We want to offer a dual-view inverted light-sheet microscope for labs that film living embryos and cell cultures. The sample lies under water on a 24 x 50 mm coverslip. Two objectives look in from above at right angles, and each lights and images in turn. It also needs a motorised XY stage and a finder microscope underneath. Expect 40 a year. I'd like parts to stay under €30,000 each, without cameras, objectives, lasers and the controller rack.

Some things are fixed. The dipping objectives have M25 x 0.75 threads, 60 mm parfocal length and 3.5 mm working distance. The finder objective is RMS, 45 mm parfocal. Cameras are C-mount, accessories use 38 mm ring couplings, and sample inserts are 160 x 110 mm. The instrument bolts to an optical table with M6 holes on a 25 mm grid. The rack gives 12 V for motors plus whatever other supplies you need, but no lead may fit a socket of another supply.

The stage should travel at least 100 x 65 mm at 6 mm/s or better, with 0.5 kg of insert, tray and liquid on it. The objectives must rise at least 40 mm for changing samples, and stay up when the power goes. If someone drives them all the way down, they mustn't touch the glass. Each objective must refocus by itself over at least 0.12 mm, within 20 ms, and we need 100 light sheets a second. Keep everything inside 650 mm each way, objectives raised, plugs not counted, and under 32 kg so two people can lift it. It lives in a normal lab, but salt water will drip on it now and then.

**Design reasoning**

## What the brief loads

The objectives and their optics form one head that must rise. I estimate it at 5.5 kg, so the lift carries 5.5 x 9.81 = 54 N and must hold it unpowered. The stage moves about 3 kg horizontally. Reaching 7 mm/s in 0.05 s takes only 0.4 N plus friction, so speed sets its screw. Refocusing 0.12 mm in 20 ms needs 6 mm/s at once, which a fine motor screw can't give.

## Fitting two microscopes into 650 mm

Both arms lean 45 degrees from a common focus 271.5 mm above the table. Along each arm come the objective, a fine-focus mover, a yoke wing, a dichroic cube and a fold-mirror cube. Scanners and cameras point to the rear.

| Choice | Alternative | Why it loses |
|---|---|---|
| Fold mirror, camera to the rear | Camera straight up the arm | It ends 498 mm from the focus; 2 x (498 + 37.5) x 0.707 = 757 mm wide |
| Cameras on the frame | Cameras on the head | About 3 kg more to lift, 83 N instead of 54 N |
| 1.5875 mm lead on the lift | The stage's 6.35 mm lead | 55 N against 54 N, and at 56 % efficiency it can run back |
| 6.35 mm lead on the stage | The lift's lead | 66 rpm x 1.5875 / 60 = 1.75 mm/s, under 6 |
| Piezo on clamped leaves | Motor screw; flexure eroded from one block | The screw moves 0.035 mm in 20 ms; the eroded block works against the price aim |
| Aluminium frame | Steel frame | About 7.5 kg becomes 22 kg, and the total 39 kg |

A 47.5 mm spacer separates the cubes. Without it the camera and scanner tubes would lie 60 mm apart, and the camera ring (39 mm radius) would hit the scanner tube (25 mm).

## One drive train, four axes

Stage X, stage Y, lift and finder focus share a 16 mm gearmotor (12 V, 0.1 N m, 66 rpm), coupling, bearing block and motor bracket. Force is 2π x torque x efficiency / lead, rounded down.

| Axis | Needs | Gets |
|---|---|---|
| Stage X, Y | friction plus 0.4 N | 55 N, 7 mm/s |
| Lift | 54 N | 135 N, 1.75 mm/s |
| Finder focus | under 10 N | 135 N, 1.75 mm/s |
| Objective piezo | 9 N for the leaves, 2 N for weight | 60 x (1 - 0.15 / 0.2) = 15 N at 0.15 mm |

At 35 % efficiency the fine screws hold their loads without brakes. Two flanged 4 x 9 x 4 bearings take the thrust; their axial rating must be confirmed when ordering. All four axes run on preloaded crossed-roller ways. The stage's ways are 7 mm high, which keeps the whole stage 29.5 mm thick.

## Refocusing in milliseconds

Each objective sits in a carrier between two 0.3 mm spring-steel leaves, clamped with 14 mm free. Four strips, 8 mm wide, give 4 x 12EI/L³ = 61 N/mm. An actuator with 200 µm free stroke and 60 N blocked force (300 N/mm) then moves 200 x 300 / 361 = 166 µm. Leaf stress is 3Etδ/L² = 147 MPa. About 0.28 kg on 361 N/mm resonates near 180 Hz.

For the light sheet, a two-axis MEMS mirror needs at most 10 degrees per pass. At 100 sheets a second that is 1,000 degrees/s, against 3,600 available. It runs without position feedback.

## Making two foci meet

Each objective turns in an M27 x 1 thread, with 2.25 mm of focus travel. Since the arms are square to each other, one arm's focus travel corrects the other's sideways error in their common plane. Only the direction across that plane remains, so only the right arm gets a 2 mm lateral slide.

A hand-driven dovetail moves the whole head 10 mm in x, over the finder. The finder objective shifts 4 mm in y.

## Keeping glass and water apart from the rest

The coverslip lies in the insert. A stainless tray with an O-ring clamps it from above with four thumbscrews. Thin covers close the stage drives from above, and a bent shroud wraps each mover's underside and sides.

The lift's lower stop is a set screw, adjusted on each instrument so that the tips end 0.1 mm above the glass with both objectives fully out.

## Materials and processes at 40 a year

No part justifies a casting tool, so bodies are cut from stock. That asks for pockets with cutter-sized corners, and for seats that are reached in one set-up where they must agree.

| Pieces | Material | Process |
|---|---|---|
| Frame, stage plates, slides, yoke, cubes, scanner housings | aluminium 6061-T6 | milled, black anodised |
| Lens tubes, collars, noses, adapters | aluminium 6061-T6 | turned, black anodised; adapters left plain |
| Drive covers, hatch, scanner covers, shrouds | aluminium 5052-H32 | laser-cut; shrouds bent |
| Sample tray | stainless steel 316 | milled |
| Flexure leaves, glass clips | stainless spring steel 301 | laser-cut |
| Leaf and drive clamps | stainless steel 303 | milled |
| Adjusting screws | stainless steel 303 | turned |
| Objective bushings, stop rings | brass C360 | turned, plated dark grey |
| Gibs; threaded bushes | brass C360 | sawn from strip; turned |
| Limit and mirror boards | FR4 | assembled boards |
| Lid and adjuster springs | stainless steel 304 | wound |

Bought: gearmotors, screws with nuts, couplings, bearings, ways, piezo actuators, MEMS mirrors, collimators, irises, optics, objectives, cameras, connectors and standard hardware.

## Leads that can't meet the wrong supply

The stage has a male 15-pin D connector, and both vertical slides have female 9-pole ones. Scanners have male 9-pin connectors, movers 7-pole M9 sockets, and the sample lamp a 2-pole M7 socket. The Y axis's cable runs in a loop of 14 mm radius, ten times its 1.4 mm diameter, clamped at both ends.

## Building and servicing it

1. Bolt feet, arches and cross members together.
2. Hang the finished finder from below, then mount the stage.
3. Fit uprights, back plate, centring slide and lift.
4. Fit the head, then the scanners, then struts and cameras.
5. Align the foci, then set the lift's stop and limit magnet to the coverslip.

The lift is preloaded on the bench. Four M4 screws hold it from behind, so it comes off whole.

## Check against the brief

The changes given in the salt-water row, and the interlock described below the table, aren't in the model that follows yet; they hold up the release.

| Target | Verdict |
|---|---|
| Two views in turn, 24 x 50 mm coverslip | Met: 45 + 45 = 90 degrees, a scanner and a camera for each arm; 50.6 x 24.6 mm seat |
| Stage 100 x 65 mm | Met with the head raised: 120 x 75 mm between switches |
| 6 mm/s with 0.5 kg | Met by calculation: 7 mm/s; way friction to be tested |
| Rise 40 mm, hold unpowered | Met: 50 mm above working height, self-locking screw |
| No contact when driven down | To be tested: the stop is set for 0.1 mm to the glass, a thin margin at full motor force, so the stop's give and the height spread of coverslips and inserts must be worked out first; with the stage off centre, an objective can meet the tray first, which calls for the interlock |
| Refocus 0.12 mm in 20 ms | Range met: 0.15 mm used of 0.166; settling to be tested |
| 100 sheets/s | To be tested; the mirror's speed allows it |
| 650 mm each way | Met: about 580 wide, 570 deep, 565 high with the head raised |
| Under 32 kg | Estimated 25 kg; to be weighed |
| Objectives, cameras, couplings, inserts | Met: threads as given, objective shoulders 60 and 45 mm from their foci, 38 mm ports, 160.2 x 110.2 mm recess |
| Table grid | Met: foot slots centred on 25 mm spacing |
| 12 V motors, no swapped supplies | Met at the instrument: 12 V gearmotors, and each supply's connector differs in sex, pin count or thread |
| Salt-water drips | Not met: the ways are bare bearing steel without seals, and the ball plunger beside the insert and many screws, such as the ways' preload screws, are blackened steel; salt water rusts them all. All four axes need ways of hardened stainless steel, with price and load rating to be confirmed, and the plunger and these screws must be stainless too; the whole instrument is still to be tested under drips |
| €30,000 | Not costed: all parts must be priced at 40 a year before release; the shared drive train, common lens tubes, clamped leaves and absence of casting tools serve it |

The main weakness is sideways. With the tips in the bath, the stage can move only about 4 mm each way (an estimate to be tested) before an objective meets the tray. Only the controller's soft limits prevent that. A hardware interlock must be added, with switches for the lift's height and the stage's centre that cut the drives. Whether this reach is enough for filming is still to be asked of the buyer. In a crash the carrier's necks meet their housing after 0.1 mm, to spare the leaves; this also needs a test.

Cameras on the frame save lifted mass, but their alignment depends on the head returning to the same height and x position; how far it may stray is still to be worked out.

design.py (build123d, millimetres) builds the pieces and their assembly, and ends with product, the parts list, where each made piece names the folder of its shop programs. Its other words: bodies: what moves as one, the first standing still; joins: how the copies of a body hold; joints: a tree, each at 0 in the pose drawn; stops: copies that meet at the end of a range; couples: gears, screws, belts and cables; springs: their two ends; cables: drawn only; order: each copy with the way it comes from, and how far; show: about six seconds of the product at work; stands: false if it is held, hung or bolted down; mounted: what a wall, door or bench holds; bends: pressed aside as the other moves; yearly: how many are made in a year; spec: the ratings, loads, sizes and flows of such a product; drives: what moves each axis; tools: tool points with their payload. Part 1 of 5:

FILE: design.py
"""Dual-view inverted light-sheet microscope on an arch frame, with XY stage and finder microscope."""
from math import cos, radians, sin, sqrt, tan

from build123d import *


UP, DOWN, RIGHT, LEFT, BACK, FRONT = (0, 0, 1), (0, 0, -1), (1, 0, 0), (-1, 0, 0), (0, 1, 0), (0, -1, 0)
ON_BASE, HANGING = (Align.CENTER, Align.CENTER, Align.MIN), (Align.CENTER, Align.CENTER, Align.MAX)

# Metric screws: ISO 261 coarse pitches, ISO 273 clearance holes, ISO 4762 and ISO 10642 heads
PITCH = {2: 0.4, 2.5: 0.45, 3: 0.5, 4: 0.7, 5: 0.8, 6: 1}
CLEARANCE = {2: 2.4, 2.5: 2.9, 3: 3.4, 4: 4.5, 5: 5.5, 6: 6.6}
COUNTERBORE = {2: 4.4, 2.5: 5.2, 3: 6.5, 4: 8.2, 5: 9.5, 6: 11}
CAP_HEAD = {2: 3.8, 2.5: 4.5, 3: 5.5, 4: 7, 5: 8.5, 6: 10}
HEX_KEY = {2: 1.5, 2.5: 2, 3: 2.5, 4: 3, 5: 4, 6: 5}
BUTTON_HEAD = {2.5: (4.7, 1.4), 3: (5.7, 1.65)}
SOFT_TIP = {3: (2, 1.5), 4: (2, 1)}  # nylon and brass tips of set screws
SUNK_HEAD, SET_POINT = 2.24, 0.78  # a countersunk head and a flat point, times the thread's diameter
M6_SINK = 7
LEAD_IN, SLIP = 0.4, 0.1  # chamfer of a seat, and its play
EXTRA_FINE, TILT_PITCH = 0.5, 0.25  # pitches of the sockets and collimators, and of the tilt screws
DOWEL_PRESS, DOWEL_SLIP, DOWEL_L, PIN_PRESS, PIN_SLIP, PIN_L = 4.98, 5.03, 16, 2.98, 3.03, 12  # reamed holes for ISO 2338 dowels of 5 and 3
BOND_PLAY = 0.03  # round a threaded bush, which is bonded in so that its fine thread isn't squeezed

# Frame
FRAME_HALF, FRAME_TOP, FRAME_END = 175, 245, 223  # to the arches' inner faces, their tops and their tips
ARCH_T, ARCH_SHOULDER, ARCH_CROWN, ARCH_HAUNCH = 23, 124, 217, (109, 172)
LUG_TOP, LUG_UNDER, LUG_ROOT, LUG_HOLE_Z = 196, 172.5, 210, 185
KNEE, ANKLE, TOE = (179, 128), (200.5, 35), 215
FOOT_W, FOOT_L, FOOT_H, FOOT_SCREW_Z = 50, 46, 21.5, 10
FOOT_Y, FOOT_GRID = FRAME_END - FOOT_L / 2, 12.5  # M6 table screws, 25 apart
FOOT_SLOT, FOOT_SLANT, FOOT_ROUND, FOOT_SINK, FOOT_THREAD = 7, -45, 2, 6, 11  # the slanted slots find the holes of a metric or an inch table
CROSS_FACE, CROSS_T, CROSS_UNDER, CROSS_WAIST, CROSS_SCREW_Z = 122, 19, 198, 209.5, 222.5
CROSS_Y = CROSS_FACE - CROSS_T / 2
UPRIGHT_SCREW_Y = (137.5, 200)
ARCH_BIG = [(0, 235), (50, 235), (100, 235), (100, 210), (150, 160), (162.5, 122.5), (175, 85), (187.5, 47.5), *[(y, LUG_HOLE_Z) for y in UPRIGHT_SCREW_Y]]
ARCH_SMALL = {235: (12.5, 37.5, 62.5, 87.5, 112.5), 222.5: (62.5, 87.5), 210: (87.5, 112.5), 197.5: (100, 125), LUG_HOLE_Z: (125, 175, 187.5),
              172.5: (137.5, 150, 162.5), 147.5: (150, 162.5), 135: (162.5,), 110: (162.5,), 97.5: (175,), 72.5: (175,), 60: (187.5,), 35: (187.5,)}
HANGER_X = (-142, 27.5)  # for the tube clamp and for the focus slide
HANGER_T, HANGER_LEG, HANGER_FOOT, HANGER_SLOT, HANGER_SINK = 19, 19, 102, (111, 150), 6
UPRIGHT_T, UPRIGHT_BACK, UPRIGHT_TOP = 16, 206, 345
PLATE_FRONT, PLATE_T, PLATE_UNDER, PLATE_TOP = 129, 13, 310, 358
PLATE_SCREW_Z, PLATE_DOWEL_Z, TOWER_HALF, TOWER_TOP = 334.5, 323, 38, 476
STRUT_T, STRUT_SIDE, STRUT_ENDS, STRUT_SCREWS, STRUT_LINE = 23, (-63, -33), (122, 304), (136, 205.5), -47
CAMERA_SETTING = (-5, 3)  # how far the struts' slots let a camera down and up; with the focus on the coverslip it stands 2.6 down
RING_D, RING_L, RING_SCREW, RING_SINK = 78, 68, 16, 7.5

# Optics, measured from the common focus along each arm
FOCUS_Z, ARM_ANGLE, HEAD_X = 271.5, 45, 2.5
PARFOCAL, OBJECTIVE_THREAD = 60, 25  # M25 x 0.75 objectives
PIEZO_AT, MOUNT_AT, YOKE_UNDER, YOKE_OVER, DICHROIC_AT, FOLD_AT = 79, 97, 111, 124, 166, 273.5
FINE, COLLAR_PITCH = 0.75, 1  # pitches of the optical threads
C_MOUNT, C_PITCH, C_LENGTH = 25.4, 25.4 / 32, 4  # C-mount, 1"-32 UN
PORT_D, SPIGOT_D, SPIGOT_L, GROOVE_D, PORT_SCREW, PORT_TIP_D = 38, 37.94, 7, 36, 3.5, 36.6  # 38 mm module coupling, a ring dovetail
CUBE, CUBE_FRONT, LID_BACK, LID_SCREW, ROD_AT, ROD_L, SHORT_ROD_L = 60, -24, -24.5, 24, 24, 60, 24
HOLDER_SCREWS, GLASS, MIRROR, FILTER_D, FILTER_T = (-3.5, 5.5), (25.5, 36, 1), (25, 35, 3), 25, 3.5
HOLDER_W, HOLDER_Z, HOLDER_SINK, GLASS_PROUD, CLIP_T = 35, (-16, 19), 1, 0.2, 0.25
GLASS_CLIP, FILTER_CLIP = (15.3, -10, 0), (12, -13, 18)  # a clip's screw in x and y, and how far it is turned outward
TILT_SEAT, TILT_PRESS, TILT_MOUTH, TILT_BALL = (4, 2.5), 3.98, 2.2, 2  # hardened seats under the tilt screws
TILT_BUSH, TILT_FLANGE = 5, (6, 0.8)  # bronze bushes of the tilt screws, flanged inside the lid
ROD_SPARE = 1.25  # room beyond a clocking rod's free end; ISO 2338 lets the rod be 0.75 longer
LID_SPRING = (5.6, 0.6, 6)  # outside diameter, wire, fitted length
TUBE_D, TUBE_L, TUBE_THREAD, TUBE_LOCK, TUBE_SPARE, LENS_D, LENS_EDGE = 50, 127, 32, 122, 50, 30, 6
LENS_SEAT, LENS_THREAD_L = 2, 4  # the seat puts the f 200 lens's focus on the C-mount image plane; the lens ring's thread
CAMERA_ADAPTER_D, FINDER_ADAPTER_D = 45, 35
TUBE_BORE, TUBE_STOP, LENS_RING_L, SPANNER_HOLE, PLUG_FLOOR, PLUG_TOP = 30, 60, 3, 1.1, 1, 1.5
NOSE_D, CAMERA_NOSE_L, SCANNER_NOSE_L, ADAPTER_L, CAMERA_TUBE_Y = 38, 41, 19, 11, 38
SPACER_L = FOLD_AT - DICHROIC_AT - CUBE
COLLAR_D, COLLAR_L, ROD_SINK = 42, DICHROIC_AT - CUBE / 2 - YOKE_OVER, (ROD_L - SPACER_L) / 2
YOKE_Y, YOKE_FACE, YOKE_Z, YOKE_END, WING_CORNER, SHORT_ROD_Y = -22, 4, (106.5, 153.5), -32, (13, 20), 11  # each wing's rear corner is cut off
SHOE_TAIL, SHOE_HALF, SHOE_TOE, SHOE_SCREWS = (16, 5), 21.5, (27, 1.5), (10, 24)  # each mover hangs on a dovetail shoe, which slides into its wing from the front
SHOE_LOCK_Y, SHOE_LOCK_Z, SHOE_SEAT, SHOE_PIN_Y, SHOE_PIN_L = (-13, 2), 2.5, 16, 17, 8  # two set screws in flat seats wedge the shoe home; its dowels
COLLAR_LOCK = 119.5  # the collar's lock screw
LED_Y, LAMP_WAY_Z, LAMP_SOCKET_X, LAMP_THREAD, LAMP_GROOVE = 14, 126, -42, 7, (46.4, 4.4, 2.1, 11)  # the way of the lamp's leads
LOWER_Z, BLOCK_END, BLOCK_HALF, BLOCK_SCREW, DOOR_SCREW = 157, -21.5, 29, 24, 12.5  # the finder microscope's axis and mirror block
CLAMP_SCREW_Z, FOCUS_HANGER_Z, FINDER_SIZE, FINDER_ROLL = 141, 130, (38, 38), 27
ARM_TOP, ARM_T, ARM_BEVEL = 242, 7, 12  # the objective arm stays above the focus slide's body over the whole stroke
ARM_HALF, ARM_LEG, ARM_LAP, ARM_HEEL, ARM_TRAVEL, ARM_PUSH = 19, 13, 10.5, 8.5, 4, 3.5  # the finder objective's centring
RMS, RMS_PITCH = 20.32, 25.4 / 36  # RMS objective thread, 0.8"-36, for a parfocal length of 45
CUP_D, CUP_BORE, CUP_DEPTH, CUP_FLOOR, CUP_THREAD, CUP_RIM = 28, 25, 18, 5, 30, (35, 2.5)  # the finder objective's cup
CUP_PORT = (CUP_D + 1, CUP_D + 1 + ARM_TRAVEL, CUP_D / 2, 14)  # in the mirror block, which the cup dips into
DOOR_PIN_AT, DOOR_PIN_OUT = (-12, 24.5), 3  # the mirror door's dowels

# Drive train, the same on all four screw axes; z runs from the bearing block to the motor
AXIS_H, BLOCK_W, BLOCK_T, BLOCK_FOOT = 7, 20, 10, 7.5
BEARING_D, BEARING_SEAT, BEARING_BORE, BEARING_W, BEARING_FLANGE, FLANGE_RECESS = 9, 8.99, 4, 4, (10.3, 1), 11  # F684, in an N7 seat
BRACKET_AT, BRACKET_T, MOTOR_D, MOTOR_L, MOTOR_PCD, MOTOR_PILOT, SHAFT_D, SHAFT_FLAT = 25, 5, 16, 42, 11, 7, 3, 1.2
COUPLING_AT, COUPLING_L, COUPLING_D, COUPLING_SCREWS = 13.5, 11, 9.5, (2.5, 8.5)
SCREW_D, STAGE_LEAD, SLIDE_LEAD, NUT_THREAD, NUT_PITCH, NUT_L = 6.35, 6.35, 1.5875, 10, 1, 8
TROUGH_W, OVERTRAVEL, NUT_SINK = 21, 0.1, 2.8
STAGE_CARRIER_L, SLIDE_CARRIER_L, TAB_SCREW, TAB_END, TAB_TOP, TAB_T, TAB_PAIR, CARRIER_PAIR = 14, 10, 20.5, 24, 0.7, 5, 3.5, 5.5
WAY_W, WAY_H, WAY_GAP, WAY_SCREW, WAY_SINK, ROLLER_D, ROLLER_PITCH = 16, 7, 0.6, 5, 2.7, 3, 6  # crossed-roller ways of a low section, ground to order
WAY_SLACK = 0.1  # behind the rail that the preload screws push
END_SCREW = (3.6, 6, 1.25)  # the heads that keep the cage in: from the rollers' middle, across, high
BOARD_L, BOARD_W, BOARD_T, BOARD_R, BOARD_HOLE, BOARD_PLUG = 32, 13, 0.8, 2, 13, (6.4, 3.1)  # limit board
HALL_AT, HALL_TRIP = 2, 4.5  # from the board's middle to each sensor, in x and y, and to the magnet when it trips
MAGNET_D, MAGNET_H, MAGNET_WEB, MAGNET_SET = 6, 4, 2.5, 5
DSUB_SCREW, DSUB_WINDOW = 12.5, (20, 11, 3.2)  # D-subminiature shell E
STAGE_PLUG_DEPTH, SCANNER_PLUG_DEPTH = 9, 12

# XY stage; z from the underside of its base
X_TRAVEL, Y_TRAVEL, LIMIT_MARGIN = 120, 75, 1  # between the limit switches, and on to each stop
X_STROKE, Y_STROKE = X_TRAVEL + 2 * LIMIT_MARGIN, Y_TRAVEL + 2 * LIMIT_MARGIN
TOP_OFFSET, INSERT_Y = -24, 16  # where the top plate stands, and the insert in it
BATH_Y = TOP_OFFSET + INSERT_Y
BASE_HALF, BASE_FRONT, BASE_REAR, BASE_T, BASE_SCREWS, BASE_SCREW_Y = 126, -121, 123, 10.5, (33, 120), 115
MIDDLE_LEFT, MIDDLE_HALF, MIDDLE_Z, FRONT_SCREW = -136, 110, (11, 20.3), (-100, 17.4)
SCALLOP_D, SCALLOP_DEPTH = 10, 1.5  # in the middle plate's edge, over the base's front screws
TOP_X, TOP_HALF, TOP_Z, TOP_SLOT_END = (-134, 145), 83, (20.7, 29.5), 58
X_WAY_Y, X_WAY_Z, X_RAIL_L, X_RAIL_HOLES, X_CAGE_L = 99, 8, 240, (-90, -45, 0, 45, 90), 114
Y_WAY_X, Y_WAY_Z, Y_CAGE_L = 118, 19, 78
Y_FIXED_L, Y_FIXED_HOLES, Y_MOVING_L, Y_MOVING_HOLES = 210, (-80, -40, 0, 40, 80), 160, (-50, -25, 0, 25, 50)
X_PRELOAD, Y_PRELOAD, X_RAIL_SINK, Y_RAIL_SINK = (-80, -40, 0, 40, 80), Y_MOVING_HOLES, 3.1, 1.8
X_AXIS_Y, Y_AXIS_X, STRIP_W, COVER_T, X_CARRIER, Y_CARRIER, Y_TROUGH = 138.5, 158.5, 25, 1, -20, -32, 178
X_STRIP, BAY_X, BAY_W, X_STRIP_TOP, X_DRIVE_RUN = (-106, 168), 135, 36, 18.8, 17  # the X drive's housing
X_BOARD, Y_BOARD, BOARD_SINK = (35, -70), (96, 5), 4.5
LOOP_Y, LOOP_D, LOOP_BEND, LOOP_ROOM, LOOP_RISE, LOOP_EXIT = (57, 85), 1.4, -8, (-57, 112), (42, 56), 100  # the Y axis's cable loop, bent to 10 diameters
LOOP_CLAMPS, LOOP_CLAMP_H, LEAD_FLOOR = (32, 88), 3, 4  # under the middle plate, and on the base
INSERT, INSERT_R, INSERT_LIP, INSERT_FLOOR, INSERT_PLAY = (160, 110), 7, 4, 23.7, 0.2  # 160 x 110 stage insert
PLUNGER_Z, PLUNGER_OUT = 27.2, 0.2  # a ball plunger, at half its stroke, presses the insert into a corner
PLUNGER_D, PLUNGER_L, PLUNGER_NOSE, PLUNGER_S, PLUNGER_SLOT, PLUNGER_DEEP = 3, 7, 1.5, 0.4, 0.4, 0.5  # thread, length, ball, stroke, slot and its depth
CHAMBER, CHAMBER_SCREWS, BATH, BATH_WALL, BATH_FLOOR = (76, 60, 7.5), (20, 26.5), (62, 43), 1.5, 2.2
BATH_WINDOW, BATH_BEVEL, COVERSLIP_SEAT = (44, 18.6, 2.2), 0.6, 0.25
COVERSLIP_PLAY, CORNER_RELIEF = 0.6, (4.4, 1.2)  # over the slip's nominal size; each corner's relief, across and from the seat's sides
COVERSLIP, SEAL_PATH, SEAL_CORD = (50, 24, 0.17), (47.2, 21.8, 3), 1.5

# Vertical slides; y along the travel, z from the body's back
SLIDE_W, SLIDE_L, SLIDE_LIP, SLIDE_FRONT, SLIDE_FLOOR = 69, 152.5, 26, 30, 2
SLIDE_WAY_X, SLIDE_SEAT, SLIDE_RELIEF, MAGNET_SLOT, MAGNET_MOUTH = 23.5, 17.5, 17.2, (83, SLIDE_L), ((117, 118), 6.5)
OUTER_RAIL_W, OUTER_RAIL_H, OUTER_RAIL_SINK = 9, 12, 2.5  # from the rollers' middle; these rails are the slide's bright front corners
INNER_RAIL_W, INNER_RAIL_SCREW, INNER_RAIL_SINK = 7, 4.5, 2  # screwed to the carriage from behind
CARRIAGE_W, TONGUE_Z, CARRIAGE_ROWS, CARRIAGE_PAIR, ARM_SCREW_Y = 2 * SLIDE_WAY_X - WAY_GAP, 21.3, (26, 51, 63.5, 76, 101, 125.5, 138), 12.5, 5
YOKE_PIN_Y, LIFT_PINS = 18, [(-27, 33), (27, 96)]  # dowels of the yoke and of the lift's body
SLIDE_RAIL_L, SLIDE_RAIL_HOLES, SLIDE_CAGE_L = 150, (-62.5, -37.5, -12.5, 12.5, 37.5, 62.5), 96
SLIDE_DRIVE_Y, SLIDE_PLUG, SLIDE_SINK, SLIDE_WALL = 75.5, (126, 8), 8, (SLIDE_W - TROUGH_W) / 2
LIFT_BOARD_Y, FOCUS_BOARD_Y = 137, 121  # the limit boards
SLIDE_RANGE = (-3, 49)  # the stroke of the screw: 50 between the limit switches, and 1 on to each stop
# The focus meets the coverslip 2.63 down. At the lift's stop the tips clear the glass by 0.1, with bushings and piezos fully out.
LIFT_RANGE, LIFT_LIMITS = (-2.8, SLIDE_RANGE[1]), (-2.7, 48)  # the stops, and where the limit switches trip
STOP_SCREW, STOP_WALL, STOP_NOSE = (8.9, 13.5, 20), 9.5, (13.2, 1.5)  # the lift's lower stop is set 2 either way, to the coverslip of each instrument
LIFT_BACK, LIFT_UNDER = 58.5, 363.5
LIFT_SCREWS, LIFT_GRIP, LIFT_ACCESS = (17, 39.5), 32, 9  # they come from behind, through slots in tower and centring base, so the lift comes off whole
FOCUS_BACK, FOCUS_TOP, FOCUS_SCREW_X, HATCH_SCREWS, HATCH_Z = 17, 188.5, 18, (113.5, 146.5), 9
SPARE_COLUMNS, SPARE_ROWS = (15, 28), (92.5, 117.5, 142.5)  # spare mounting holes in the focus slide's back
FOCUS_RAISED, FOCUS_NUT_SHIFT = 12, 15  # in focus, the carriage stands above the body's end; its nut takes the second pair of holes, so that it stops above the table
FOCUS_RANGE = [FOCUS_NUT_SHIFT - FOCUS_RAISED - end for end in SLIDE_RANGE[::-1]]
FOCUS_LIMITS = (FOCUS_RANGE[0] + LIMIT_MARGIN, FOCUS_RANGE[1] - LIMIT_MARGIN)

# Centring slide behind the lift
CENTRING_Z, CENTRING_HALF, CENTRING_H, CENTRING_TRAVEL, CENTRING_FACE = 427, 50, 96, 10, 104.5
CENTRING_TAIL, CENTRING_SCREWS, CENTRING_DOWEL, KNOB_Y, KNOB_PITCH = (24, 8), (25, 22), 30, 100, 0.5
CENTRING_BUSH, KNOB_ROOM = (9, 14), (8.8, 22)  # the knob's brass nut, and the hole behind it that its screw runs in
END_PLATE_T, END_SCREWS, CLIP_SINK, DOVETAIL_ANGLE, DOVETAIL_PLAY = 6, (121, 12), 1, 60, 0.05
GIB_GAP, CENTRING_GIB = 0.3, (4.5, 4, 32, 4, 1.5)  # a gib's thickness; its screws' thread, spacing and depth in the groove; the depth of their seats

# Piezo mover; z from its underside
PIEZO_W, PIEZO_Y, PIEZO_H, PIEZO_COVER, PIEZO_ROOF, PIEZO_TRAVEL = 54, (-50, 50), MOUNT_AT - PIEZO_AT, 2.5, 16, 0.15
PIEZO_WALL_X, PIEZO_COVER_SCREWS, PIEZO_MOUNT_Y, LIGHT_D = 23.5, (23, 45.5), (-21.5, 29), 24
SHROUD_T, SHROUD_R, SHROUD_Y, SHROUD_TOP, SHROUD_PORT, SHROUD_HOLE = 1, 1, (-42.5, PIEZO_Y[1]), 17.5, 35, 3.2  # the bent cover leaves the mover's nose bare
SHROUD_SIDE_SCREWS, SHROUD_FLOOR_SCREWS = ((-33, 40), 7.5), (-20.5, (-26.5, -20))
MOUNT_Y, MOUNT_STEP = (-29.5, 34), (-27, 8)  # the left mover's mount, and the step in its front
CARRIER_Z, LEAF_T, LEAF_W, LEAF_SCREW_X, LEAF_SCREW_Y, LEAF_CLAMP = (5.2, 13.2), 0.3, 34, 13.5, (-42, -20), (8, 2)
CARRIER_HALF, CARRIER_BACK, PINCH_LUG, PINCH_Y, PINCH_SLIT = 18, 17, (6, 24.5), 21.5, 1  # the carrier is slit, and a screw draws it onto the bushing's thread
NECK_D, NECK_Z, NECK_BORE, NECK_GAP = 31, (-0.5, 17.6), 28.5, 0.1  # in a side crash the carrier's necks meet cover and roof at 11 mrad, before the leaves yield
LEAF_PIN_X, LEAF_PIN_FIT, LEAF_PIN_L, LEAF_PIN_IN = 8, 3.02, 14, 4  # dowels through both ends of the leaves
WALL_PIN_Y, WALL_PIN_L, WALL_PIN_Z = 5, 20, 0.4  # dowels through the housing's walls, into its cover and its mount
ACTUATOR_Y, ACTUATOR_H = sum(LEAF_SCREW_Y) / 2, 8.8  # it pushes at the middle of the leaves, where it can't tilt the carrier
PIEZO_ROOM_W, PIEZO_ROOM_Y, SOCKET_Z, SOCKET_THREAD, EARTH_AT = 40, (-46.5, 43), 9.5, 9, (-8, 28.5)
BUSHING_D, BUSHING_THREAD, BUSHING_PITCH, BUSHING_RANGE = 33, 27, 1, (-0.25, 2)  # at the outer stops the two objectives' tips stay 0.5 apart
BUSHING_BORE, STOP_RING, STOP_RING_THREAD, STOP_RING_L = 18, (28, 2.2, 16), 20, 5  # the ring's flange across and thick, and its bore
ADJUSTER_Y, ADJUSTER_HALF, ADJUSTER_PLATE_T, ADJUSTER_TRAVEL, ADJUSTER_FACE = -3, 36.5, 3, 2, 4
ADJUSTER_TAIL, ADJUSTER_GIB, ADJUSTER_SPRING, ADJUSTER_BUSH = (14, 5), (3, 3, 30, 2.7, 1.2), (5.6, 0.8, 14), (5, 8)
KNOB, ADJUSTER = (20, 12, 6, 4, 0.75, 26), (7, 4, 3, 2.3, 0.65, 12)  # head, its height, thread, groove, its width, length
ADJUSTER_STEM, ADJUSTER_SCREW_Z, ADJUSTER_SPRING_X, ADJUSTER_PLATE_SCREWS, ADJUSTER_PITCH = (4.5, 13), 4.6, 8.5, (16, 11.5), 0.35

# Scanner; x away from the arm's underside, y back from its C-mount, z across
SCANNER_Z, SCANNER_COVER, SCANNER_FLOOR = (-15, 16.5), 1.5, -12.5
MEMS_Y, FIBRE_TILT, FIBRE_REACH, SCAN_LENS_Y, SCAN_LENS_D, SCAN_LENS_EDGE = 136, 20, 105, 73, 20, 4  # inside
CELL_D, CELL_Y, CELL_LOCK_Y = 23, (8, 77.5), 40  # the scan lens's cell
SCANNER_SLANT, SCANNER_STEP, COLLIMATOR_THREAD = 31, (-11, 82), 16
PLUG_NOTCH, PLUG_FACE, PLUG_LEAN, SCANNER_PLUG_AT = (33, 57), 20, 15, 8  # the notch along the slant; its floor's length and lean, and the connector on it
IRIS_AT, IRIS_D, IRIS_T, IRIS_LEVER, IRIS_SWING = 90, 14.8, 4.5, (1.8, 20), 40
# The iris sets the sheet. The relay enlarges it 160 / 60 times into the f 5 objective: 0.45 gives NA 0.12 and a sheet 80 um long, 0.22 fills the 333 um field.
IRIS_OPEN, IRIS_STOP = 4, 0.45  # it closes to nothing
IRIS_RECESS, IRIS_SLOT = (26, 8.4, 4.1, 1.5), (25, 2.2, -16)  # the slot's cutter: across, wide, and from the fibre's axis
SCANNER_SCREWS = [(-19, 8), (17, 8), (-19, 72), (33, 168), (66, 166.5), (83, 136.5), (79, 81)]
SCANNER_ROOM = [(-21.5, 80), (66, 80), (82, 130), (63, 163), (23, 164), (-21.5, 137)]
SCANNER_HOLLOW = [(15, 20), (33, 20), (76, 75), (15, 75)]
MEMS_HALF, MEMS_H, SEAT_T, SEAT_SCREW, MIRROR_TILT = 4.5, 2, 7, 4.5, 5
MIRROR_BOARD, MIRROR_BOARD_X, MIRROR_BOARD_R, MIRROR_BOARD_HOLE, MIRROR_PLUG_X = (28, 28, 1), 2, 1.5, 9, 10.2


def pair(*values):
    """Each value with its mirror image."""
    return sorted({sign * v for v in values for sign in (-1, 1)})


def grid(way, xs, ys, zs):
    """The mouths of holes that open toward way, at every combination of the coordinates."""
    xs, ys, zs = ([v] if isinstance(v, (int, float)) else v for v in (xs, ys, zs))
    return [Location(Plane((x, y, z), z_dir=way)) for x in xs for y in ys for z in zs]


def within(frame, places, sink=0):
    """The places as they lie in a frame, sunk below their faces."""
    return [frame * place * Pos(0, 0, -sink) for place in places]


def block(xs, ys, zs, mode=Mode.ADD):
    with Locations((min(xs), min(ys), min(zs))):
        Box(abs(xs[1] - xs[0]), abs(ys[1] - ys[0]), abs(zs[1] - zs[0]), align=Align.MIN, mode=mode)


def pad(place, width, length, radius, height, mode=Mode.ADD):
    """A rectangle with round corners, raised from a place."""
    with BuildSketch(Plane(place)) as outline:
        RectangleRounded(width, length, radius)
    extrude(outline.sketch, height, mode=mode)


def pocket(place, width, length, radius, depth):
    pad(place, width, length, radius, -depth, Mode.SUBTRACT)


def slot(plane, start, end, width, depth):
    """A round-ended slot between two centres on a plane."""
    with BuildSketch(plane) as outline:
        SlotCenterPoint((Vector(start) + Vector(end)) / 2, end, width)
    extrude(outline.sketch, -depth, mode=Mode.SUBTRACT)


def prism(plane, corners, height, mode=Mode.ADD):
    """A polygon raised from a plane; a corner's third number is its radius."""
    with BuildSketch(plane) as outline:
        Polygon(*[corner[:2] for corner in corners], align=None)
        for corner in corners:
            if len(corner) == 3:
                fillet(outline.vertices().sort_by_distance(corner[:2])[0], corner[2])
    extrude(outline.sketch, height, dir=plane.z_dir, mode=mode)


def mirrored(half):
    return [*half, *[(-corner[0], *corner[1:]) for corner in reversed(half)]]


def turned(profile):
    """Revolves (diameter, z) corners about z."""
    with BuildSketch(Plane.XZ) as section:
        Polygon(*[(d / 2, z) for d, z in profile], align=None)
    revolve(section.sketch, Axis.Z)


def barrel(d, start, end):
    return [(d - 1, start), (d, start + 0.5), (d, end - 0.5), (d - 1, end)]


def boss(places, d, height):
    with Locations(*places):
        Cylinder(d / 2, height, align=ON_BASE)


def drill(places, d, depth):
    with Locations(*places):
        Cylinder(d / 2, depth, align=HANGING, mode=Mode.SUBTRACT)


def cone(places, d, depth):
    with Locations(*places):
        Cone(d / 2 - depth, d / 2, depth, align=HANGING, mode=Mode.SUBTRACT)


def bore(places, d, depth):
    """A seat with a lead-in."""
    drill(places, d, depth)
    cone(places, d + 2 * LEAD_IN, LEAD_IN)


def tap(places, m, depth, pitch=None):
    """A blind thread, drilled two pitches deeper."""
    pitch = pitch or PITCH[m]
    drill(places, m, depth)
    drill(places, m - pitch, depth + 2 * pitch)


def ream(places, d, depth):
    """A blind hole for a dowel, drilled 1 deeper."""
    drill(places, d, depth)
    drill(places, round(d - 0.2, 1), depth + 1)


def screw_heads(places, d, height):
    """The socket heads that stand on a bought unit."""
    boss(places, d, height)
    with BuildSketch(*[Plane(place * Pos(0, 0, height)) for place in places]) as sockets:
        RegularPolygon(d / 5, 6, major_radius=False)
    extrude(sockets.sketch, -0.8 * height, mode=Mode.SUBTRACT)


def counterbore(places, m, sink, depth):
    drill(places, CLEARANCE[m], depth)
    drill(places, COUNTERBORE[m], sink)


def countersink(places, m, depth):
    drill(places, CLEARANCE[m], depth)
    cone(places, SUNK_HEAD * m, (SUNK_HEAD * m - CLEARANCE[m]) / 2)


def level(z):
    return Plane.XY.offset(z)


def upright_plane(y):
    """x and z at this y, facing the front."""
    return Plane.XZ.offset(-y)


def side_plane(x):
    """y and z at this x, facing right."""
    return Plane.YZ.offset(x)


def frame_at(origin, x_dir, z_dir):
    return Location(Plane(origin, x_dir=x_dir, z_dir=z_dir))


def arm_frame(side):
    """z along the left (-1) or right (1) objective's axis, from the focus."""
    return Rot(0, side * ARM_ANGLE, 0)


def on_arm(along, above):
    """x and z of a point on the right arm, from the focus."""
    angle = radians(ARM_ANGLE)
    return along * sin(angle) - above * cos(angle), along * cos(angle) + above * sin(angle)


def dovetail(half, depth):
    """The half width at the wide end of a dovetail."""
    return half + depth / tan(radians(DOVETAIL_ANGLE))


# ---------------------------------------------------------------- frame

ARCH_FOOT_HOLES = grid(RIGHT, ARCH_T, pair(FOOT_Y - FOOT_GRID, FOOT_Y + FOOT_GRID), FOOT_SCREW_Z)
ARCH_CROSS_HOLES = grid(RIGHT, ARCH_T, pair(CROSS_Y), CROSS_SCREW_Z)
FOOT_END_HOLES = [place for way in (LEFT, RIGHT) for place in grid(way, way[0] * FOOT_W / 2, pair(FOOT_GRID), FOOT_SCREW_Z)]
CROSS_ROWS = (CROSS_SCREW_Z - 12.5, CROSS_SCREW_Z + 12.5)
UPRIGHT_X = FRAME_HALF - UPRIGHT_T / 2
UPRIGHT_HOLES, UPRIGHT_EYE = grid(RIGHT, UPRIGHT_T / 2, UPRIGHT_SCREW_Y, LUG_HOLE_Z), grid(RIGHT, UPRIGHT_T / 2, 180, 324)
PLATE_BACK = PLATE_FRONT + PLATE_T
PLATE_HOLES = grid(FRONT, pair(UPRIGHT_X), PLATE_FRONT, PLATE_SCREW_Z)
TOWER_HOLES = grid(BACK, pair(CENTRING_SCREWS[0]), PLATE_BACK, [CENTRING_Z + z for z in pair(CENTRING_SCREWS[1])])
TOWER_DOWELS = grid(BACK, pair(CENTRING_DOWEL), PLATE_FRONT, CENTRING_Z)
HANGER_INNER = SLIDE_W / 2
HANGER_OUTER = HANGER_INNER + HANGER_LEG
RING_Y = PLATE_FRONT - STRUT_T / 2
RING_FLAT = STRUT_SIDE[1]
RING_SET_HOLES = grid(RIGHT, RING_D / 2, 0, pair(RING_L / 4))


def cut_lift_access(y, z, depth):
    """The way of the lift's screws and their key, wherever the centring slide stands."""
    for x in pair(LIFT_SCREWS[0]):
        for row in pair(LIFT_SCREWS[1]):
            slot(upright_plane(y), *[(x + shift, z + row) for shift in pair(CENTRING_TRAVEL / 2)], LIFT_ACCESS, depth)


def make_arch():
    with BuildPart() as arch:
        with BuildSketch(Plane.YZ) as outline:
            with BuildLine():
                Line((0, FRAME_TOP), (ARCH_SHOULDER, FRAME_TOP))
                shoulder = JernArc((ARCH_SHOULDER, FRAME_TOP), (0, -1), FRAME_TOP - LUG_TOP, 90)
                Polyline(shoulder @ 1, (FRAME_END, LUG_TOP), (FRAME_END, LUG_UNDER), (LUG_ROOT, LUG_UNDER))
                knee = TangentArc((LUG_ROOT, LUG_UNDER), KNEE, tangent=(-1, 0))
                TangentArc(KNEE, ANKLE, tangent=knee % 1)
                TangentArc((TOE, FOOT_H), ANKLE, tangent=(-1, 0))
                Polyline((TOE, FOOT_H), (FRAME_END, FOOT_H), (FRAME_END, 0), (FRAME_END - FOOT_L, 0))
                crown = TangentArc((0, ARCH_CROWN), ARCH_HAUNCH, tangent=(1, 0))
                TangentArc(ARCH_HAUNCH, (FRAME_END - FOOT_L, 0), tangent=crown % 1)
                mirror(about=Plane.YZ)
            make_face()
            fillet([outline.vertices().sort_by_distance((y, FOOT_H))[0] for y in pair(FRAME_END)], FOOT_ROUND)
        extrude(amount=ARCH_T, dir=RIGHT)
        counterbore(ARCH_FOOT_HOLES, 6, FOOT_SINK, ARCH_T)
        counterbore(ARCH_CROSS_HOLES + [p for y, z in ARCH_BIG for p in grid(RIGHT, ARCH_T, pair(y), z)], 6, M6_SINK, ARCH_T)
        drill([p for y, z in ARCH_BIG for p in grid(LEFT, 0, pair(y), z)], COUNTERBORE[6], M6_SINK)
        drill([p for z, ys in ARCH_SMALL.items() for p in grid(RIGHT, ARCH_T, pair(*ys), z)], 6, ARCH_T)
        tap(grid(UP, ARCH_T / 2, pair(25, 75), FRAME_TOP), 6, 11)
        for way in (FRONT, BACK):
            tap(grid(way, ARCH_T / 2, way[1] * FRAME_END, LUG_HOLE_Z), 6, 11)
            drill(grid(way, ARCH_T / 2, way[1] * FRAME_END, FOOT_SCREW_Z), 5.5, 2.5)  # blind, clear of the foot's screw
    return arch.part


def make_cross_member():
    with BuildPart() as member:
        prism(upright_plane(CROSS_T), mirrored([(23, CROSS_UNDER, 12), (42, CROSS_WAIST, 25), (124, CROSS_WAIST, 25), (143, CROSS_UNDER, 12),
                                                (FRAME_HALF, CROSS_UNDER), (FRAME_HALF, FRAME_TOP)]), CROSS_T)
        prism(upright_plane(CROSS_T), mirrored([(13.5, 203, 4.5), (19.5, 240, 4.5)]), CROSS_T, Mode.SUBTRACT)
        for side in (-1, 1):
            prism(upright_plane(CROSS_T), [(side * x, z, 4.5) for x, z in ((59, 217), (98.5, 217), (105, 240), (59, 240))], CROSS_T, Mode.SUBTRACT)
        counterbore(grid(FRONT, pair(*HANGER_X, 112.5), 0, CROSS_SCREW_Z), 6, M6_SINK, CROSS_T)
        drill(grid(FRONT, pair(*HANGER_X, 162), 0, CROSS_ROWS) + grid(FRONT, pair(112.5), 0, CROSS_ROWS[1]), 6, CROSS_T)
        drill(grid(FRONT, pair(162), 0, CROSS_SCREW_Z), 5.5, 4)  # blind, clear of the end thread
        for way in (LEFT, RIGHT):
            tap(grid(way, way[0] * FRAME_HALF, CROSS_T / 2, CROSS_SCREW_Z), 6, 11)
        tap(grid(UP, pair(*BASE_SCREWS), CROSS_FACE - BASE_SCREW_Y, FRAME_TOP), 4, 8)
    return member.part


def make_foot():
    with BuildPart() as foot:
        Box(FOOT_W, FOOT_L, FOOT_H, align=ON_BASE)
        fillet(foot.edges().filter_by(Axis.X).group_by(Axis.Z)[-1], FOOT_ROUND)
        for width, depth in ((CLEARANCE[6], FOOT_H), (COUNTERBORE[6], M6_SINK)):
            with BuildSketch(level(FOOT_H)):
                with GridLocations(2 * FOOT_GRID, 2 * FOOT_GRID, 2, 2):
                    SlotCenterToCenter(FOOT_SLOT, width, rotation=FOOT_SLANT)
            extrude(amount=-depth, mode=Mode.SUBTRACT)
        drill(grid(UP, pair(0, FOOT_GRID), 0, FOOT_H) + grid(UP, 0, pair(FOOT_GRID), FOOT_H), 6, FOOT_H)
        drill(FOOT_END_HOLES, 6, FOOT_THREAD)
    return foot.part


def make_hanger():
    top = CROSS_FACE - CROSS_T
    with BuildPart() as hanger:
        prism(side_plane(-HANGER_T / 2), [(HANGER_INNER, HANGER_FOOT), (HANGER_OUTER, HANGER_FOOT, 6), (HANGER_OUTER, 161, 15), (top, CROSS_UNDER),
                                          (top, 236), (top - 5, 236), (HANGER_INNER, 175)], HANGER_T)
        ends = [(0, z) for z in HANGER_SLOT]
        slot(upright_plane(HANGER_INNER), *ends, CLEARANCE[5], HANGER_LEG)
        slot(upright_plane(HANGER_OUTER - HANGER_SINK), *ends, COUNTERBORE[5], HANGER_SINK + 1)
        tap(grid(BACK, 0, top, CROSS_SCREW_Z), 6, 10)
    return hanger.part


def make_tube_clamp():
    with BuildPart() as clamp:
        with BuildSketch(side_plane(-HANGER_T / 2)) as outline:
            Circle(HANGER_INNER)
            Rectangle(2 * HANGER_INNER, TUBE_D)
            fillet([v for v in outline.vertices() if abs(abs(v.Y) - TUBE_D / 2) < 0.1], 5.5)
        extrude(amount=HANGER_T)
        bore(grid(RIGHT, HANGER_T / 2, 0, 0), TUBE_D + SLIP, HANGER_T)
        for way in (FRONT, BACK):
            tap(grid(way, 0, way[1] * HANGER_INNER, CLAMP_SCREW_Z - LOWER_Z), 5, 9)
        drill(grid(DOWN, 0, 0, -HANGER_INNER), 5, 10)
    return clamp.part


def make_upright():
    with BuildPart() as upright:
        with BuildSketch(side_plane(-UPRIGHT_T / 2)) as outline:
            with BuildLine():
                Polyline((PLATE_BACK, PLATE_UNDER), (PLATE_BACK, UPRIGHT_TOP), (186, UPRIGHT_TOP), (UPRIGHT_BACK, 323), (UPRIGHT_BACK, 176),
                         (168, 150), (135, 150), (116, 173), (116, LUG_TOP), (130, LUG_TOP))
                ThreePointArc((130, LUG_TOP), (168, 255), (PLATE_BACK, PLATE_UNDER))
            make_face()
            fillet(outline.vertices().sort_by_distance((130, LUG_TOP))[0], 12)
        extrude(amount=UPRIGHT_T, dir=RIGHT)
        drill(UPRIGHT_HOLES, 6, UPRIGHT_T)
        drill(UPRIGHT_EYE, 9, UPRIGHT_T)
        tap(grid(FRONT, 0, PLATE_BACK, PLATE_SCREW_Z), 6, 12)
        ream(grid(FRONT, 0, PLATE_BACK, PLATE_DOWEL_Z), DOWEL_PRESS, DOWEL_L / 2)
    return upright.part


def make_back_plate():
    with BuildPart() as plate:
        prism(upright_plane(PLATE_BACK), mirrored([(FRAME_HALF, PLATE_UNDER), (222, 405, 7), (180, 400), (140, PLATE_TOP, 12),
                                                   (TOWER_HALF, PLATE_TOP, 12), (TOWER_HALF, TOWER_TOP, 6)]), PLATE_T)
        counterbore(PLATE_HOLES + TOWER_HOLES, 6, M6_SINK, PLATE_T)
        cut_lift_access(PLATE_FRONT, CENTRING_Z, PLATE_T)
        drill(grid(FRONT, pair(UPRIGHT_X), PLATE_FRONT, PLATE_DOWEL_Z) + within(Pos(0, PLATE_T, 0), TOWER_DOWELS), DOWEL_SLIP, PLATE_T)
        drill(grid(FRONT, pair(96), PLATE_FRONT, PLATE_SCREW_Z) + grid(FRONT, pair(175), PLATE_FRONT, PLATE_TOP), 9, PLATE_T)
        for along in STRUT_SCREWS:
            x, z = on_arm(along, STRUT_LINE)
            drill(grid(FRONT, pair(x), PLATE_FRONT, FOCUS_Z + z), 6, PLATE_T)
    return plate.part


def strut(side):
    """In its arm's frame; the slots stand upright, for setting the camera's height."""
    face, flip, angle = PLATE_FRONT - STRUT_T, -side, radians(ARM_ANGLE)
    with BuildPart() as bar:
        prism(upright_plane(PLATE_FRONT), [(flip * STRUT_SIDE[i], STRUT_ENDS[k], 9) for i, k in ((0, 0), (1, 0), (1, 1), (0, 1))], STRUT_T)
        for along in STRUT_SCREWS:
            ends = [(flip * (STRUT_LINE - rise * sin(angle)), along - rise * cos(angle)) for rise in CAMERA_SETTING]
            slot(upright_plane(face), *ends, CLEARANCE[6], STRUT_T)
            slot(upright_plane(face), *ends, COUNTERBORE[6], M6_SINK)
        counterbore(strut_ring_holes(side), 5, RING_SINK, STRUT_SIDE[1] - STRUT_SIDE[0])
        tap(grid((side, 0, 0), -side * STRUT_SIDE[0], RING_Y, FOLD_AT), 4, 8)
    return bar.part


def strut_ring_holes(side):
    return grid((side, 0, 0), -side * STRUT_SIDE[0], RING_Y, [FOLD_AT + z for z in pair(RING_SCREW)])


def make_left_strut():
    return strut(-1)


def make_right_strut():
    return strut(1)


def ring_profile():
    end, inner = RING_L / 2, TUBE_D + SLIP
    return [(inner + 1, -end), (RING_D - 1, -end), (RING_D, 0.5 - end), (RING_D, end - 0.5), (RING_D - 1, end), (inner + 1, end), (inner, end - 0.5), (inner, 0.5 - end)]


def make_camera_ring():
    with BuildPart() as ring:
        turned(ring_profile())
        block((-RING_D, RING_FLAT), pair(RING_D), pair(RING_L), Mode.SUBTRACT)
        tap(grid(LEFT, RING_FLAT, pair(RING_SCREW), 0), 5, 9)
        drill(RING_SET_HOLES, 5, 15)
    return ring.part


# ---------------------------------------------------------------- drive train and ways

MOTOR_AT = BRACKET_AT + BRACKET_T
MOTOR_HOLES = [Rot(0, 0, angle) * Pos(MOTOR_PCD / 2, 0, 0) for angle in (45, 225)]
X_AXIS_Z, Y_AXIS_Z = MIDDLE_Z[0] - TAB_TOP, TOP_Z[0] - TAB_TOP
X_DRIVE = frame_at((X_CARRIER + (X_STROKE + STAGE_CARRIER_L) / 2 + 2, X_AXIS_Y, X_AXIS_Z), BACK, RIGHT)
Y_DRIVE = frame_at((Y_AXIS_X, Y_CARRIER + (Y_STROKE + STAGE_CARRIER_L) / 2 + 2, Y_AXIS_Z), LEFT, BACK)
SLIDE_DRIVE = frame_at((0, SLIDE_DRIVE_Y, SLIDE_FLOOR + AXIS_H), LEFT, BACK)
SLIDE_NUT_Y = SLIDE_DRIVE_Y - OVERTRAVEL - SLIDE_CARRIER_L / 2 - SLIDE_RANGE[1]
SLIDE_STOP_Y = SLIDE_NUT_Y + SLIDE_RANGE[0] - SLIDE_CARRIER_L / 2 - NUT_L - OVERTRAVEL
X_THREAD, Y_THREAD = (travel + STAGE_CARRIER_L + NUT_L + 3 for travel in (X_STROKE, Y_STROKE))
SLIDE_THREAD = SLIDE_DRIVE_Y - SLIDE_STOP_Y - 0.5
COUPLING_HOLES = grid(BACK, 0, COUPLING_D / 2, COUPLING_SCREWS)
NUT_LOCK_HOLE = grid(LEFT, -BLOCK_W / 2, 0, 0)
BOARD_HOLES = grid(UP, pair(BOARD_HOLE), 0, 0)
OUTER_RAIL_HOLES, INNER_RAIL_HOLES = grid(UP, WAY_SCREW, SLIDE_RAIL_HOLES, OUTER_RAIL_H), grid(UP, INNER_RAIL_SCREW, SLIDE_RAIL_HOLES, WAY_H)
DSUB_HOLES = grid(UP, pair(DSUB_SCREW), 0, 0)
NINE_PINS = grid(UP, pair(0, 2.77, 5.54), 1.42, 0) + grid(UP, pair(1.38, 4.15), -1.42, 0)
FIFTEEN_PINS = [Pos(x + shift, y, 0) for shift, y in ((0.57, 1.98), (-0.57, 0), (0.57, -1.98)) for x in pair(0, 2.29, 4.58)]


def drive_feet(floor):
    """The screws that come up through a floor into the bearing block and the motor bracket."""
    return grid(FRONT, pair(BLOCK_FOOT), -AXIS_H - floor, (BLOCK_T / 2, BRACKET_AT + BRACKET_T / 2))


def cut_drive_seat(drive, floor, run=0):
    """run: how far the drive is slid along its trough when it is fitted."""
    countersink(within(drive, drive_feet(floor)), 2.5, floor)
    pocket(drive * frame_at((0, -AXIS_H, MOTOR_AT + (MOTOR_L + run) / 2), RIGHT, BACK), 10, MOTOR_L + 3 + run, 3.2, 1.2)


def cut_board_seat(place, sink, floor):
    pocket(place * Pos(0, 0, sink), BOARD_L + 2, BOARD_W + 2, 2.2, sink)
    drill(within(place, BOARD_HOLES), 2, floor)

def cut_magnet_slot(start, end, under, top):
    """A stepped slot along which a limit magnet is set."""
    slot(level(under + MAGNET_H), start, end, MAGNET_D + 1, MAGNET_H)
    slot(level(top), start, end, CLEARANCE[2], top - under)
    slot(level(top), start, end, COUNTERBORE[2], top - under - MAGNET_H - MAGNET_WEB)


def cut_dsub_seat(place, depth):
    pocket(place, *DSUB_WINDOW, depth)
    tap(within(place, DSUB_HOLES), 3, 5.5)


def make_bearing_block():
    with BuildPart() as housing:
        Box(BLOCK_W, 2 * AXIS_H, BLOCK_T, align=ON_BASE)
        drill(grid(UP, 0, 0, BLOCK_T), BEARING_SEAT, BLOCK_T)
        ends = grid(UP, 0, 0, BLOCK_T) + grid(DOWN, 0, 0, 0)
        drill(ends, FLANGE_RECESS, BEARING_FLANGE[1])
        cone(within(Pos(), ends, BEARING_FLANGE[1]), BEARING_SEAT + 0.6, 0.3)
        drill(drive_feet(0)[::2], 2.5, 2 * AXIS_H)
    return housing.part


def make_motor_bracket():
    with BuildPart() as bracket:
        Box(BLOCK_W, 2 * AXIS_H, BRACKET_T, align=ON_BASE)
        bore(grid(UP, 0, 0, BRACKET_T), MOTOR_PILOT + SLIP, BRACKET_T)
        countersink([place * Rot(180, 0, 0) for place in MOTOR_HOLES], 2, BRACKET_T)
        drill(grid(FRONT, pair(BLOCK_FOOT), -AXIS_H, BRACKET_T / 2), 2.5, 2 * AXIS_H)
    return bracket.part


def make_stage_nut_carrier():
    half, under = BLOCK_W / 2, 0.5 - AXIS_H
    with BuildPart() as carrier:
        prism(level(-STAGE_CARRIER_L / 2), [(-half, under), (half, under), (half, TAB_TOP - TAB_T, 1.7), (TAB_END, TAB_TOP - TAB_T), (TAB_END, TAB_TOP),
                                            (half, TAB_TOP, 1.7), (half, AXIS_H), (-half, AXIS_H)], STAGE_CARRIER_L)
        drill(grid(UP, 0, 0, STAGE_CARRIER_L / 2), NUT_THREAD, STAGE_CARRIER_L)
        drill(NUT_LOCK_HOLE, 2, half)
        drill(grid(BACK, TAB_SCREW, TAB_TOP, pair(TAB_PAIR)), 2.5, TAB_T)
    return carrier.part


def make_slide_nut_carrier():
    top = TONGUE_Z - SLIDE_FLOOR - AXIS_H
    with BuildPart() as carrier:
        block(pair(BLOCK_W / 2), (0.5 - AXIS_H, top), pair(SLIDE_CARRIER_L / 2))
        drill(grid(UP, 0, 0, SLIDE_CARRIER_L / 2), NUT_THREAD, SLIDE_CARRIER_L)
        drill(NUT_LOCK_HOLE, 2, BLOCK_W / 2)
        tap(grid(BACK, pair(CARRIER_PAIR), top, 0), 2.5, 6.2)
    return carrier.part


def make_gearmotor():
    with BuildPart() as motor:
        turned([(0, MOTOR_L), (MOTOR_D - 1, MOTOR_L), (MOTOR_D - 1, MOTOR_L - 2), (MOTOR_D, MOTOR_L - 2), (MOTOR_D, 17), (MOTOR_D - 0.6, 16.5), (MOTOR_D, 16),
                (MOTOR_D, 0), (MOTOR_PILOT, 0), (MOTOR_PILOT, -1.5), (SHAFT_D + 0.06, -1.5), (SHAFT_D + 0.06, 6), (0, 6)])
        drill([place * Rot(180, 0, 0) for place in MOTOR_HOLES], 2, 4)
    return motor.part


def make_gearmotor_shaft():
    with BuildPart() as shaft:
        turned([(0, 5.95), (SHAFT_D, 5.95), (SHAFT_D, -10.3), (SHAFT_D - 0.4, -10.5), (0, -10.5)])
        block(pair(2), (SHAFT_FLAT, 2), (-11, -3), Mode.SUBTRACT)
    return shaft.part


def lead_screw(thread):
    end = COUPLING_AT + 5
    with BuildPart() as screw:
        turned([(0, -thread), (SCREW_D - 1.2, -thread), (SCREW_D, 0.6 - thread), (SCREW_D, -1), (5.4, -1), (5.4, 0), (BEARING_BORE, 0), (BEARING_BORE, COUPLING_AT - 0.3),
                (SHAFT_D, COUPLING_AT - 0.3), (SHAFT_D, end - 0.2), (SHAFT_D - 0.4, end), (0, end)])
        block(pair(2), (SHAFT_FLAT, 2), (COUPLING_AT + 0.5, end), Mode.SUBTRACT)
    return screw.part


def make_lead_nut():
    with BuildPart() as nut:
        turned([(SCREW_D, -NUT_L), (12.5, -NUT_L), (12.5, -5.5), (11, -5.5), (11, -2.5), (12.5, -2.5), (12.5, 0), (NUT_THREAD, 0), (NUT_THREAD, NUT_L), (SCREW_D, NUT_L)])
    return nut.part


def make_coupling():
    with BuildPart() as coupling:
        turned([(SHAFT_D + 0.02, 0), (COUPLING_D, 0), (COUPLING_D, 4.6), (8, 4.6), (8, 6.4), (COUPLING_D, 6.4), (COUPLING_D, COUPLING_L), (SHAFT_D + 0.02, COUPLING_L)])
        drill(COUPLING_HOLES, 2, COUPLING_D / 2)
    return coupling.part


def washer(inner, outer, height):
    with BuildPart() as ring:
        turned([(inner, 0), (outer, 0), (outer, height), (inner, height)])
    return ring.part


def make_bearing_outer_ring():
    flange, height = BEARING_FLANGE
    with BuildPart() as ring:
        turned([(5.7, 0), (BEARING_D, 0), (BEARING_D, BEARING_W - height), (flange, BEARING_W - height), (flange, BEARING_W), (5.7, BEARING_W)])
    return ring.part


def thin_nut(m, flats, height):
    with BuildPart() as nut:
        with BuildSketch():
            RegularPolygon(flats / 2, 6, major_radius=False)
            Circle(m / 2, mode=Mode.SUBTRACT)
        extrude(amount=height)
    return nut.part


def add_rail(length, width, height):
    """A vee rail along y, on z = 0, with the rollers' middle on x = 0. The head of a screw in each end covers the vee and stops the cage."""
    root, face, middle = (ROLLER_D + 0.04) / sqrt(2), WAY_GAP / 2, WAY_H / 2
    prism(upright_plane(length / 2), [(face, 0), (width, 0), (width, height), (face, height), (face, middle + root - face), (root, middle), (face, middle - root + face)], length)
    screw_heads(grid(FRONT, END_SCREW[0], -length / 2, middle) + grid(BACK, END_SCREW[0], length / 2, middle), *END_SCREW[1:])


def cut_rail_holes(places, m, sink, height):
    drill(places, CLEARANCE[m], height)
    drill(places, CAP_HEAD[m] + 0.3, sink)


def rail(length, holes, tapped=False):
    with BuildPart() as bar:
        add_rail(length, WAY_W / 2, WAY_H)
        if tapped:
            drill(grid(UP, WAY_SCREW, holes, WAY_H), 3, WAY_H)
        else:
            cut_rail_holes(grid(UP, WAY_SCREW, holes, WAY_H), 2.5, WAY_SINK, WAY_H)
    return bar.part


def make_slide_fixed_rail():
    with BuildPart() as bar:
        add_rail(SLIDE_RAIL_L, OUTER_RAIL_W, OUTER_RAIL_H)
        cut_rail_holes(OUTER_RAIL_HOLES, 2.5, OUTER_RAIL_SINK, OUTER_RAIL_H)
    return bar.part


def make_slide_moving_rail():
    with BuildPart() as bar:
        add_rail(SLIDE_RAIL_L, INNER_RAIL_W, WAY_H)
        cut_rail_holes(INNER_RAIL_HOLES, 2, INNER_RAIL_SINK, WAY_H)
    return bar.part


def cage(length):
    count = length // ROLLER_PITCH
    with BuildPart() as strip:
        Box(0.4, length, WAY_H - 1)
        with Locations(*[Pos(0, (k - (count - 1) / 2) * ROLLER_PITCH, 0) * Rot(0, 45 if k % 2 else -45, 0) for k in range(count)]):
            Cylinder(ROLLER_D / 2, ROLLER_D - 0.1)
    return strip.part


def make_limit_board():
    with BuildPart() as board:
        pad(Pos(), BOARD_L, BOARD_W, BOARD_R, BOARD_T)
        drill(within(Pos(0, 0, BOARD_T), BOARD_HOLES), 2.2, BOARD_T)
    return board.part


def make_limit_magnet():
    with BuildPart() as magnet:
        Cylinder(MAGNET_D / 2, MAGNET_H, align=HANGING)
        drill([Pos()], 2, 3.2)
    return magnet.part


def add_dsub_flange():
    pad(Pos(), 30.8, 12.5, 1, 1)
    pad(Pos(), 19, 10.5, 3.4, -4)
    drill(within(Pos(0, 0, 1), DSUB_HOLES), 3.1, 1)


def dsub_plug(pins):
    with BuildPart() as plug:
        add_dsub_flange()
        prism(level(1), mirrored([(8.2, -4.5, 2.4), (9.6, 4.5, 2.4)]), 6)
        prism(level(1.5), mirrored([(7.8, -4.1, 2), (9.2, 4.1, 2)]), 6, Mode.SUBTRACT)
        boss(within(Pos(0, 0, 1), pins), 1, 5.5)
    return plug.part


def make_dsub_socket():
    with BuildPart() as socket:
        add_dsub_flange()
        prism(level(1), mirrored([(7.6, -3.9, 2), (9, 3.9, 2)]), 6)
        drill(within(Pos(0, 0, 7), NINE_PINS), 1.2, 5.5)
    return socket.part


def make_jack_post():
    with BuildPart() as post:
        with BuildSketch():
            RegularPolygon(2.4, 6, major_radius=False, rotation=30)
        extrude(amount=5)
        Cylinder(1.5, 5.5, align=HANGING)
        drill([Pos(0, 0, 5)], 2.3, 4)
    return post.part


# ---------------------------------------------------------------- XY stage

Y_STRIP_TOP = TOP_Z[1] - COVER_T
BASE_HOLES = grid(UP, pair(BASE_SCREWS[0]), -BASE_SCREW_Y, BASE_T) + grid(UP, pair(BASE_SCREWS[1]), BASE_SCREW_Y, BASE_T)
X_COVER_HOLES = grid(UP, X_STRIP[0] + 3, X_AXIS_Y, 0) + grid(UP, X_STRIP[1] - 18, [X_AXIS_Y + y for y in pair(14)], 0)
Y_COVER_HOLES = grid(UP, Y_AXIS_X, pair(MIDDLE_HALF - 3), 0)
X_MOVING_HOLES = grid(UP, X_RAIL_HOLES, pair(X_WAY_Y + WAY_SCREW), MIDDLE_Z[1])
Y_MOVING_PLACES = grid(UP, pair(Y_WAY_X + WAY_SCREW), Y_MOVING_HOLES, TOP_Z[1])
X_TAB_HOLES = grid(UP, [X_CARRIER + x for x in pair(TAB_PAIR)], X_AXIS_Y - TAB_SCREW, MIDDLE_Z[1])
Y_TAB_HOLES = grid(UP, Y_AXIS_X - TAB_SCREW, [Y_CARRIER + INSERT_Y + y for y in pair(TAB_PAIR)], TOP_Z[1])
X_PRELOAD_HOLES = grid(BACK, X_PRELOAD, X_WAY_Y + WAY_W / 2, X_WAY_Z + WAY_H - 1.5)
X_ACCESS_HOLES = within(Pos(0, X_AXIS_Y + STRIP_W / 2 - X_WAY_Y - WAY_W / 2, 0), X_PRELOAD_HOLES)  # the driver passes through the drive's empty housing
Y_PRELOAD_HOLES = grid(LEFT, -Y_WAY_X - WAY_W / 2, Y_PRELOAD, Y_WAY_Z + WAY_H - 2)
FRONT_HOLE = grid(FRONT, FRONT_SCREW[0], -MIDDLE_HALF, FRONT_SCREW[1])
X_LEAD_Y, Y_LEAD_X, Y_LEAD_Y = X_BOARD[1] - BOARD_PLUG[0], Y_BOARD[0] + BOARD_W / 2 + 3, Y_BOARD[1] - BOARD_PLUG[0]
MOVING_CLAMP_AT, STANDING_CLAMP_AT = Pos(LOOP_CLAMPS[0], LOOP_Y[0], MIDDLE_Z[0]) * Rot(180, 0, 0), Pos(LOOP_CLAMPS[1], LOOP_Y[1], BASE_T - BOARD_SINK)
LOOP_CLAMP_HOLE = grid(UP, 0, -4.5, LOOP_CLAMP_H)
X_BOARD_AT = Pos(*X_BOARD, BASE_T - BOARD_SINK) * Rot(0, 0, -90)
Y_BOARD_AT = Pos(*Y_BOARD, MIDDLE_Z[1] - BOARD_SINK) * Rot(0, 0, -90)
STAGE_PLUG = frame_at((X_STRIP[1], X_AXIS_Y, X_AXIS_Z), BACK, RIGHT)
X_MAGNETS = [(X_BOARD[0] + x, X_BOARD[1]) for x in pair(X_TRAVEL / 2 + HALL_TRIP)]
Y_MAGNETS = [(Y_BOARD[0], Y_BOARD[1] + INSERT_Y + y) for y in pair(Y_TRAVEL / 2 + HALL_TRIP)]
CHAMBER_HOLES = grid(UP, pair(CHAMBER_SCREWS[0]), pair(CHAMBER_SCREWS[1]), 0)
BATH_OUTSIDE, CHAMBER_UNDER = [size + 2 * BATH_WALL for size in BATH], COVERSLIP_SEAT + 0.25
PLUNGER_AT = frame_at((INSERT[0] / 2 - INSERT_R, INSERT_Y + INSERT[1] / 2 - INSERT_R, PLUNGER_Z), UP, (1, 1, 0)) * Pos(0, 0, INSERT_R)  # z outward from the insert's corner
PLUNGER_DEPTH = (TOP_HALF - PLUNGER_AT.position.Y) * sqrt(2) + 1.5
PLUNGER_HOLE = PLUNGER_AT * Pos(0, 0, PLUNGER_DEPTH)


def x_housing_outline():
    near, far, bay = X_AXIS_Y - STRIP_W / 2, X_AXIS_Y + STRIP_W / 2, BAY_W / 2
    return [(X_STRIP[0], near), (BAY_X, near, 4.5), (BAY_X, X_AXIS_Y - bay), (X_STRIP[1], X_AXIS_Y - bay), (X_STRIP[1], X_AXIS_Y + bay),
            (BAY_X, X_AXIS_Y + bay), (BAY_X, far, 4.5), (X_STRIP[0], far)]


def cut_tab_groove(drive, travel, side, top):
    """The nut carrier's tab runs here, and the groove's ends stop the axis."""
    length, floor = travel + STAGE_CARRIER_L + 2 * OVERTRAVEL, TAB_TOP - TAB_T - 1
    middle = frame_at((side * 16, floor, -(travel + STAGE_CARRIER_L) / 2 - 2), RIGHT, BACK)
    pad(drive * middle, 21.4, length, 2.2, top, Mode.SUBTRACT)
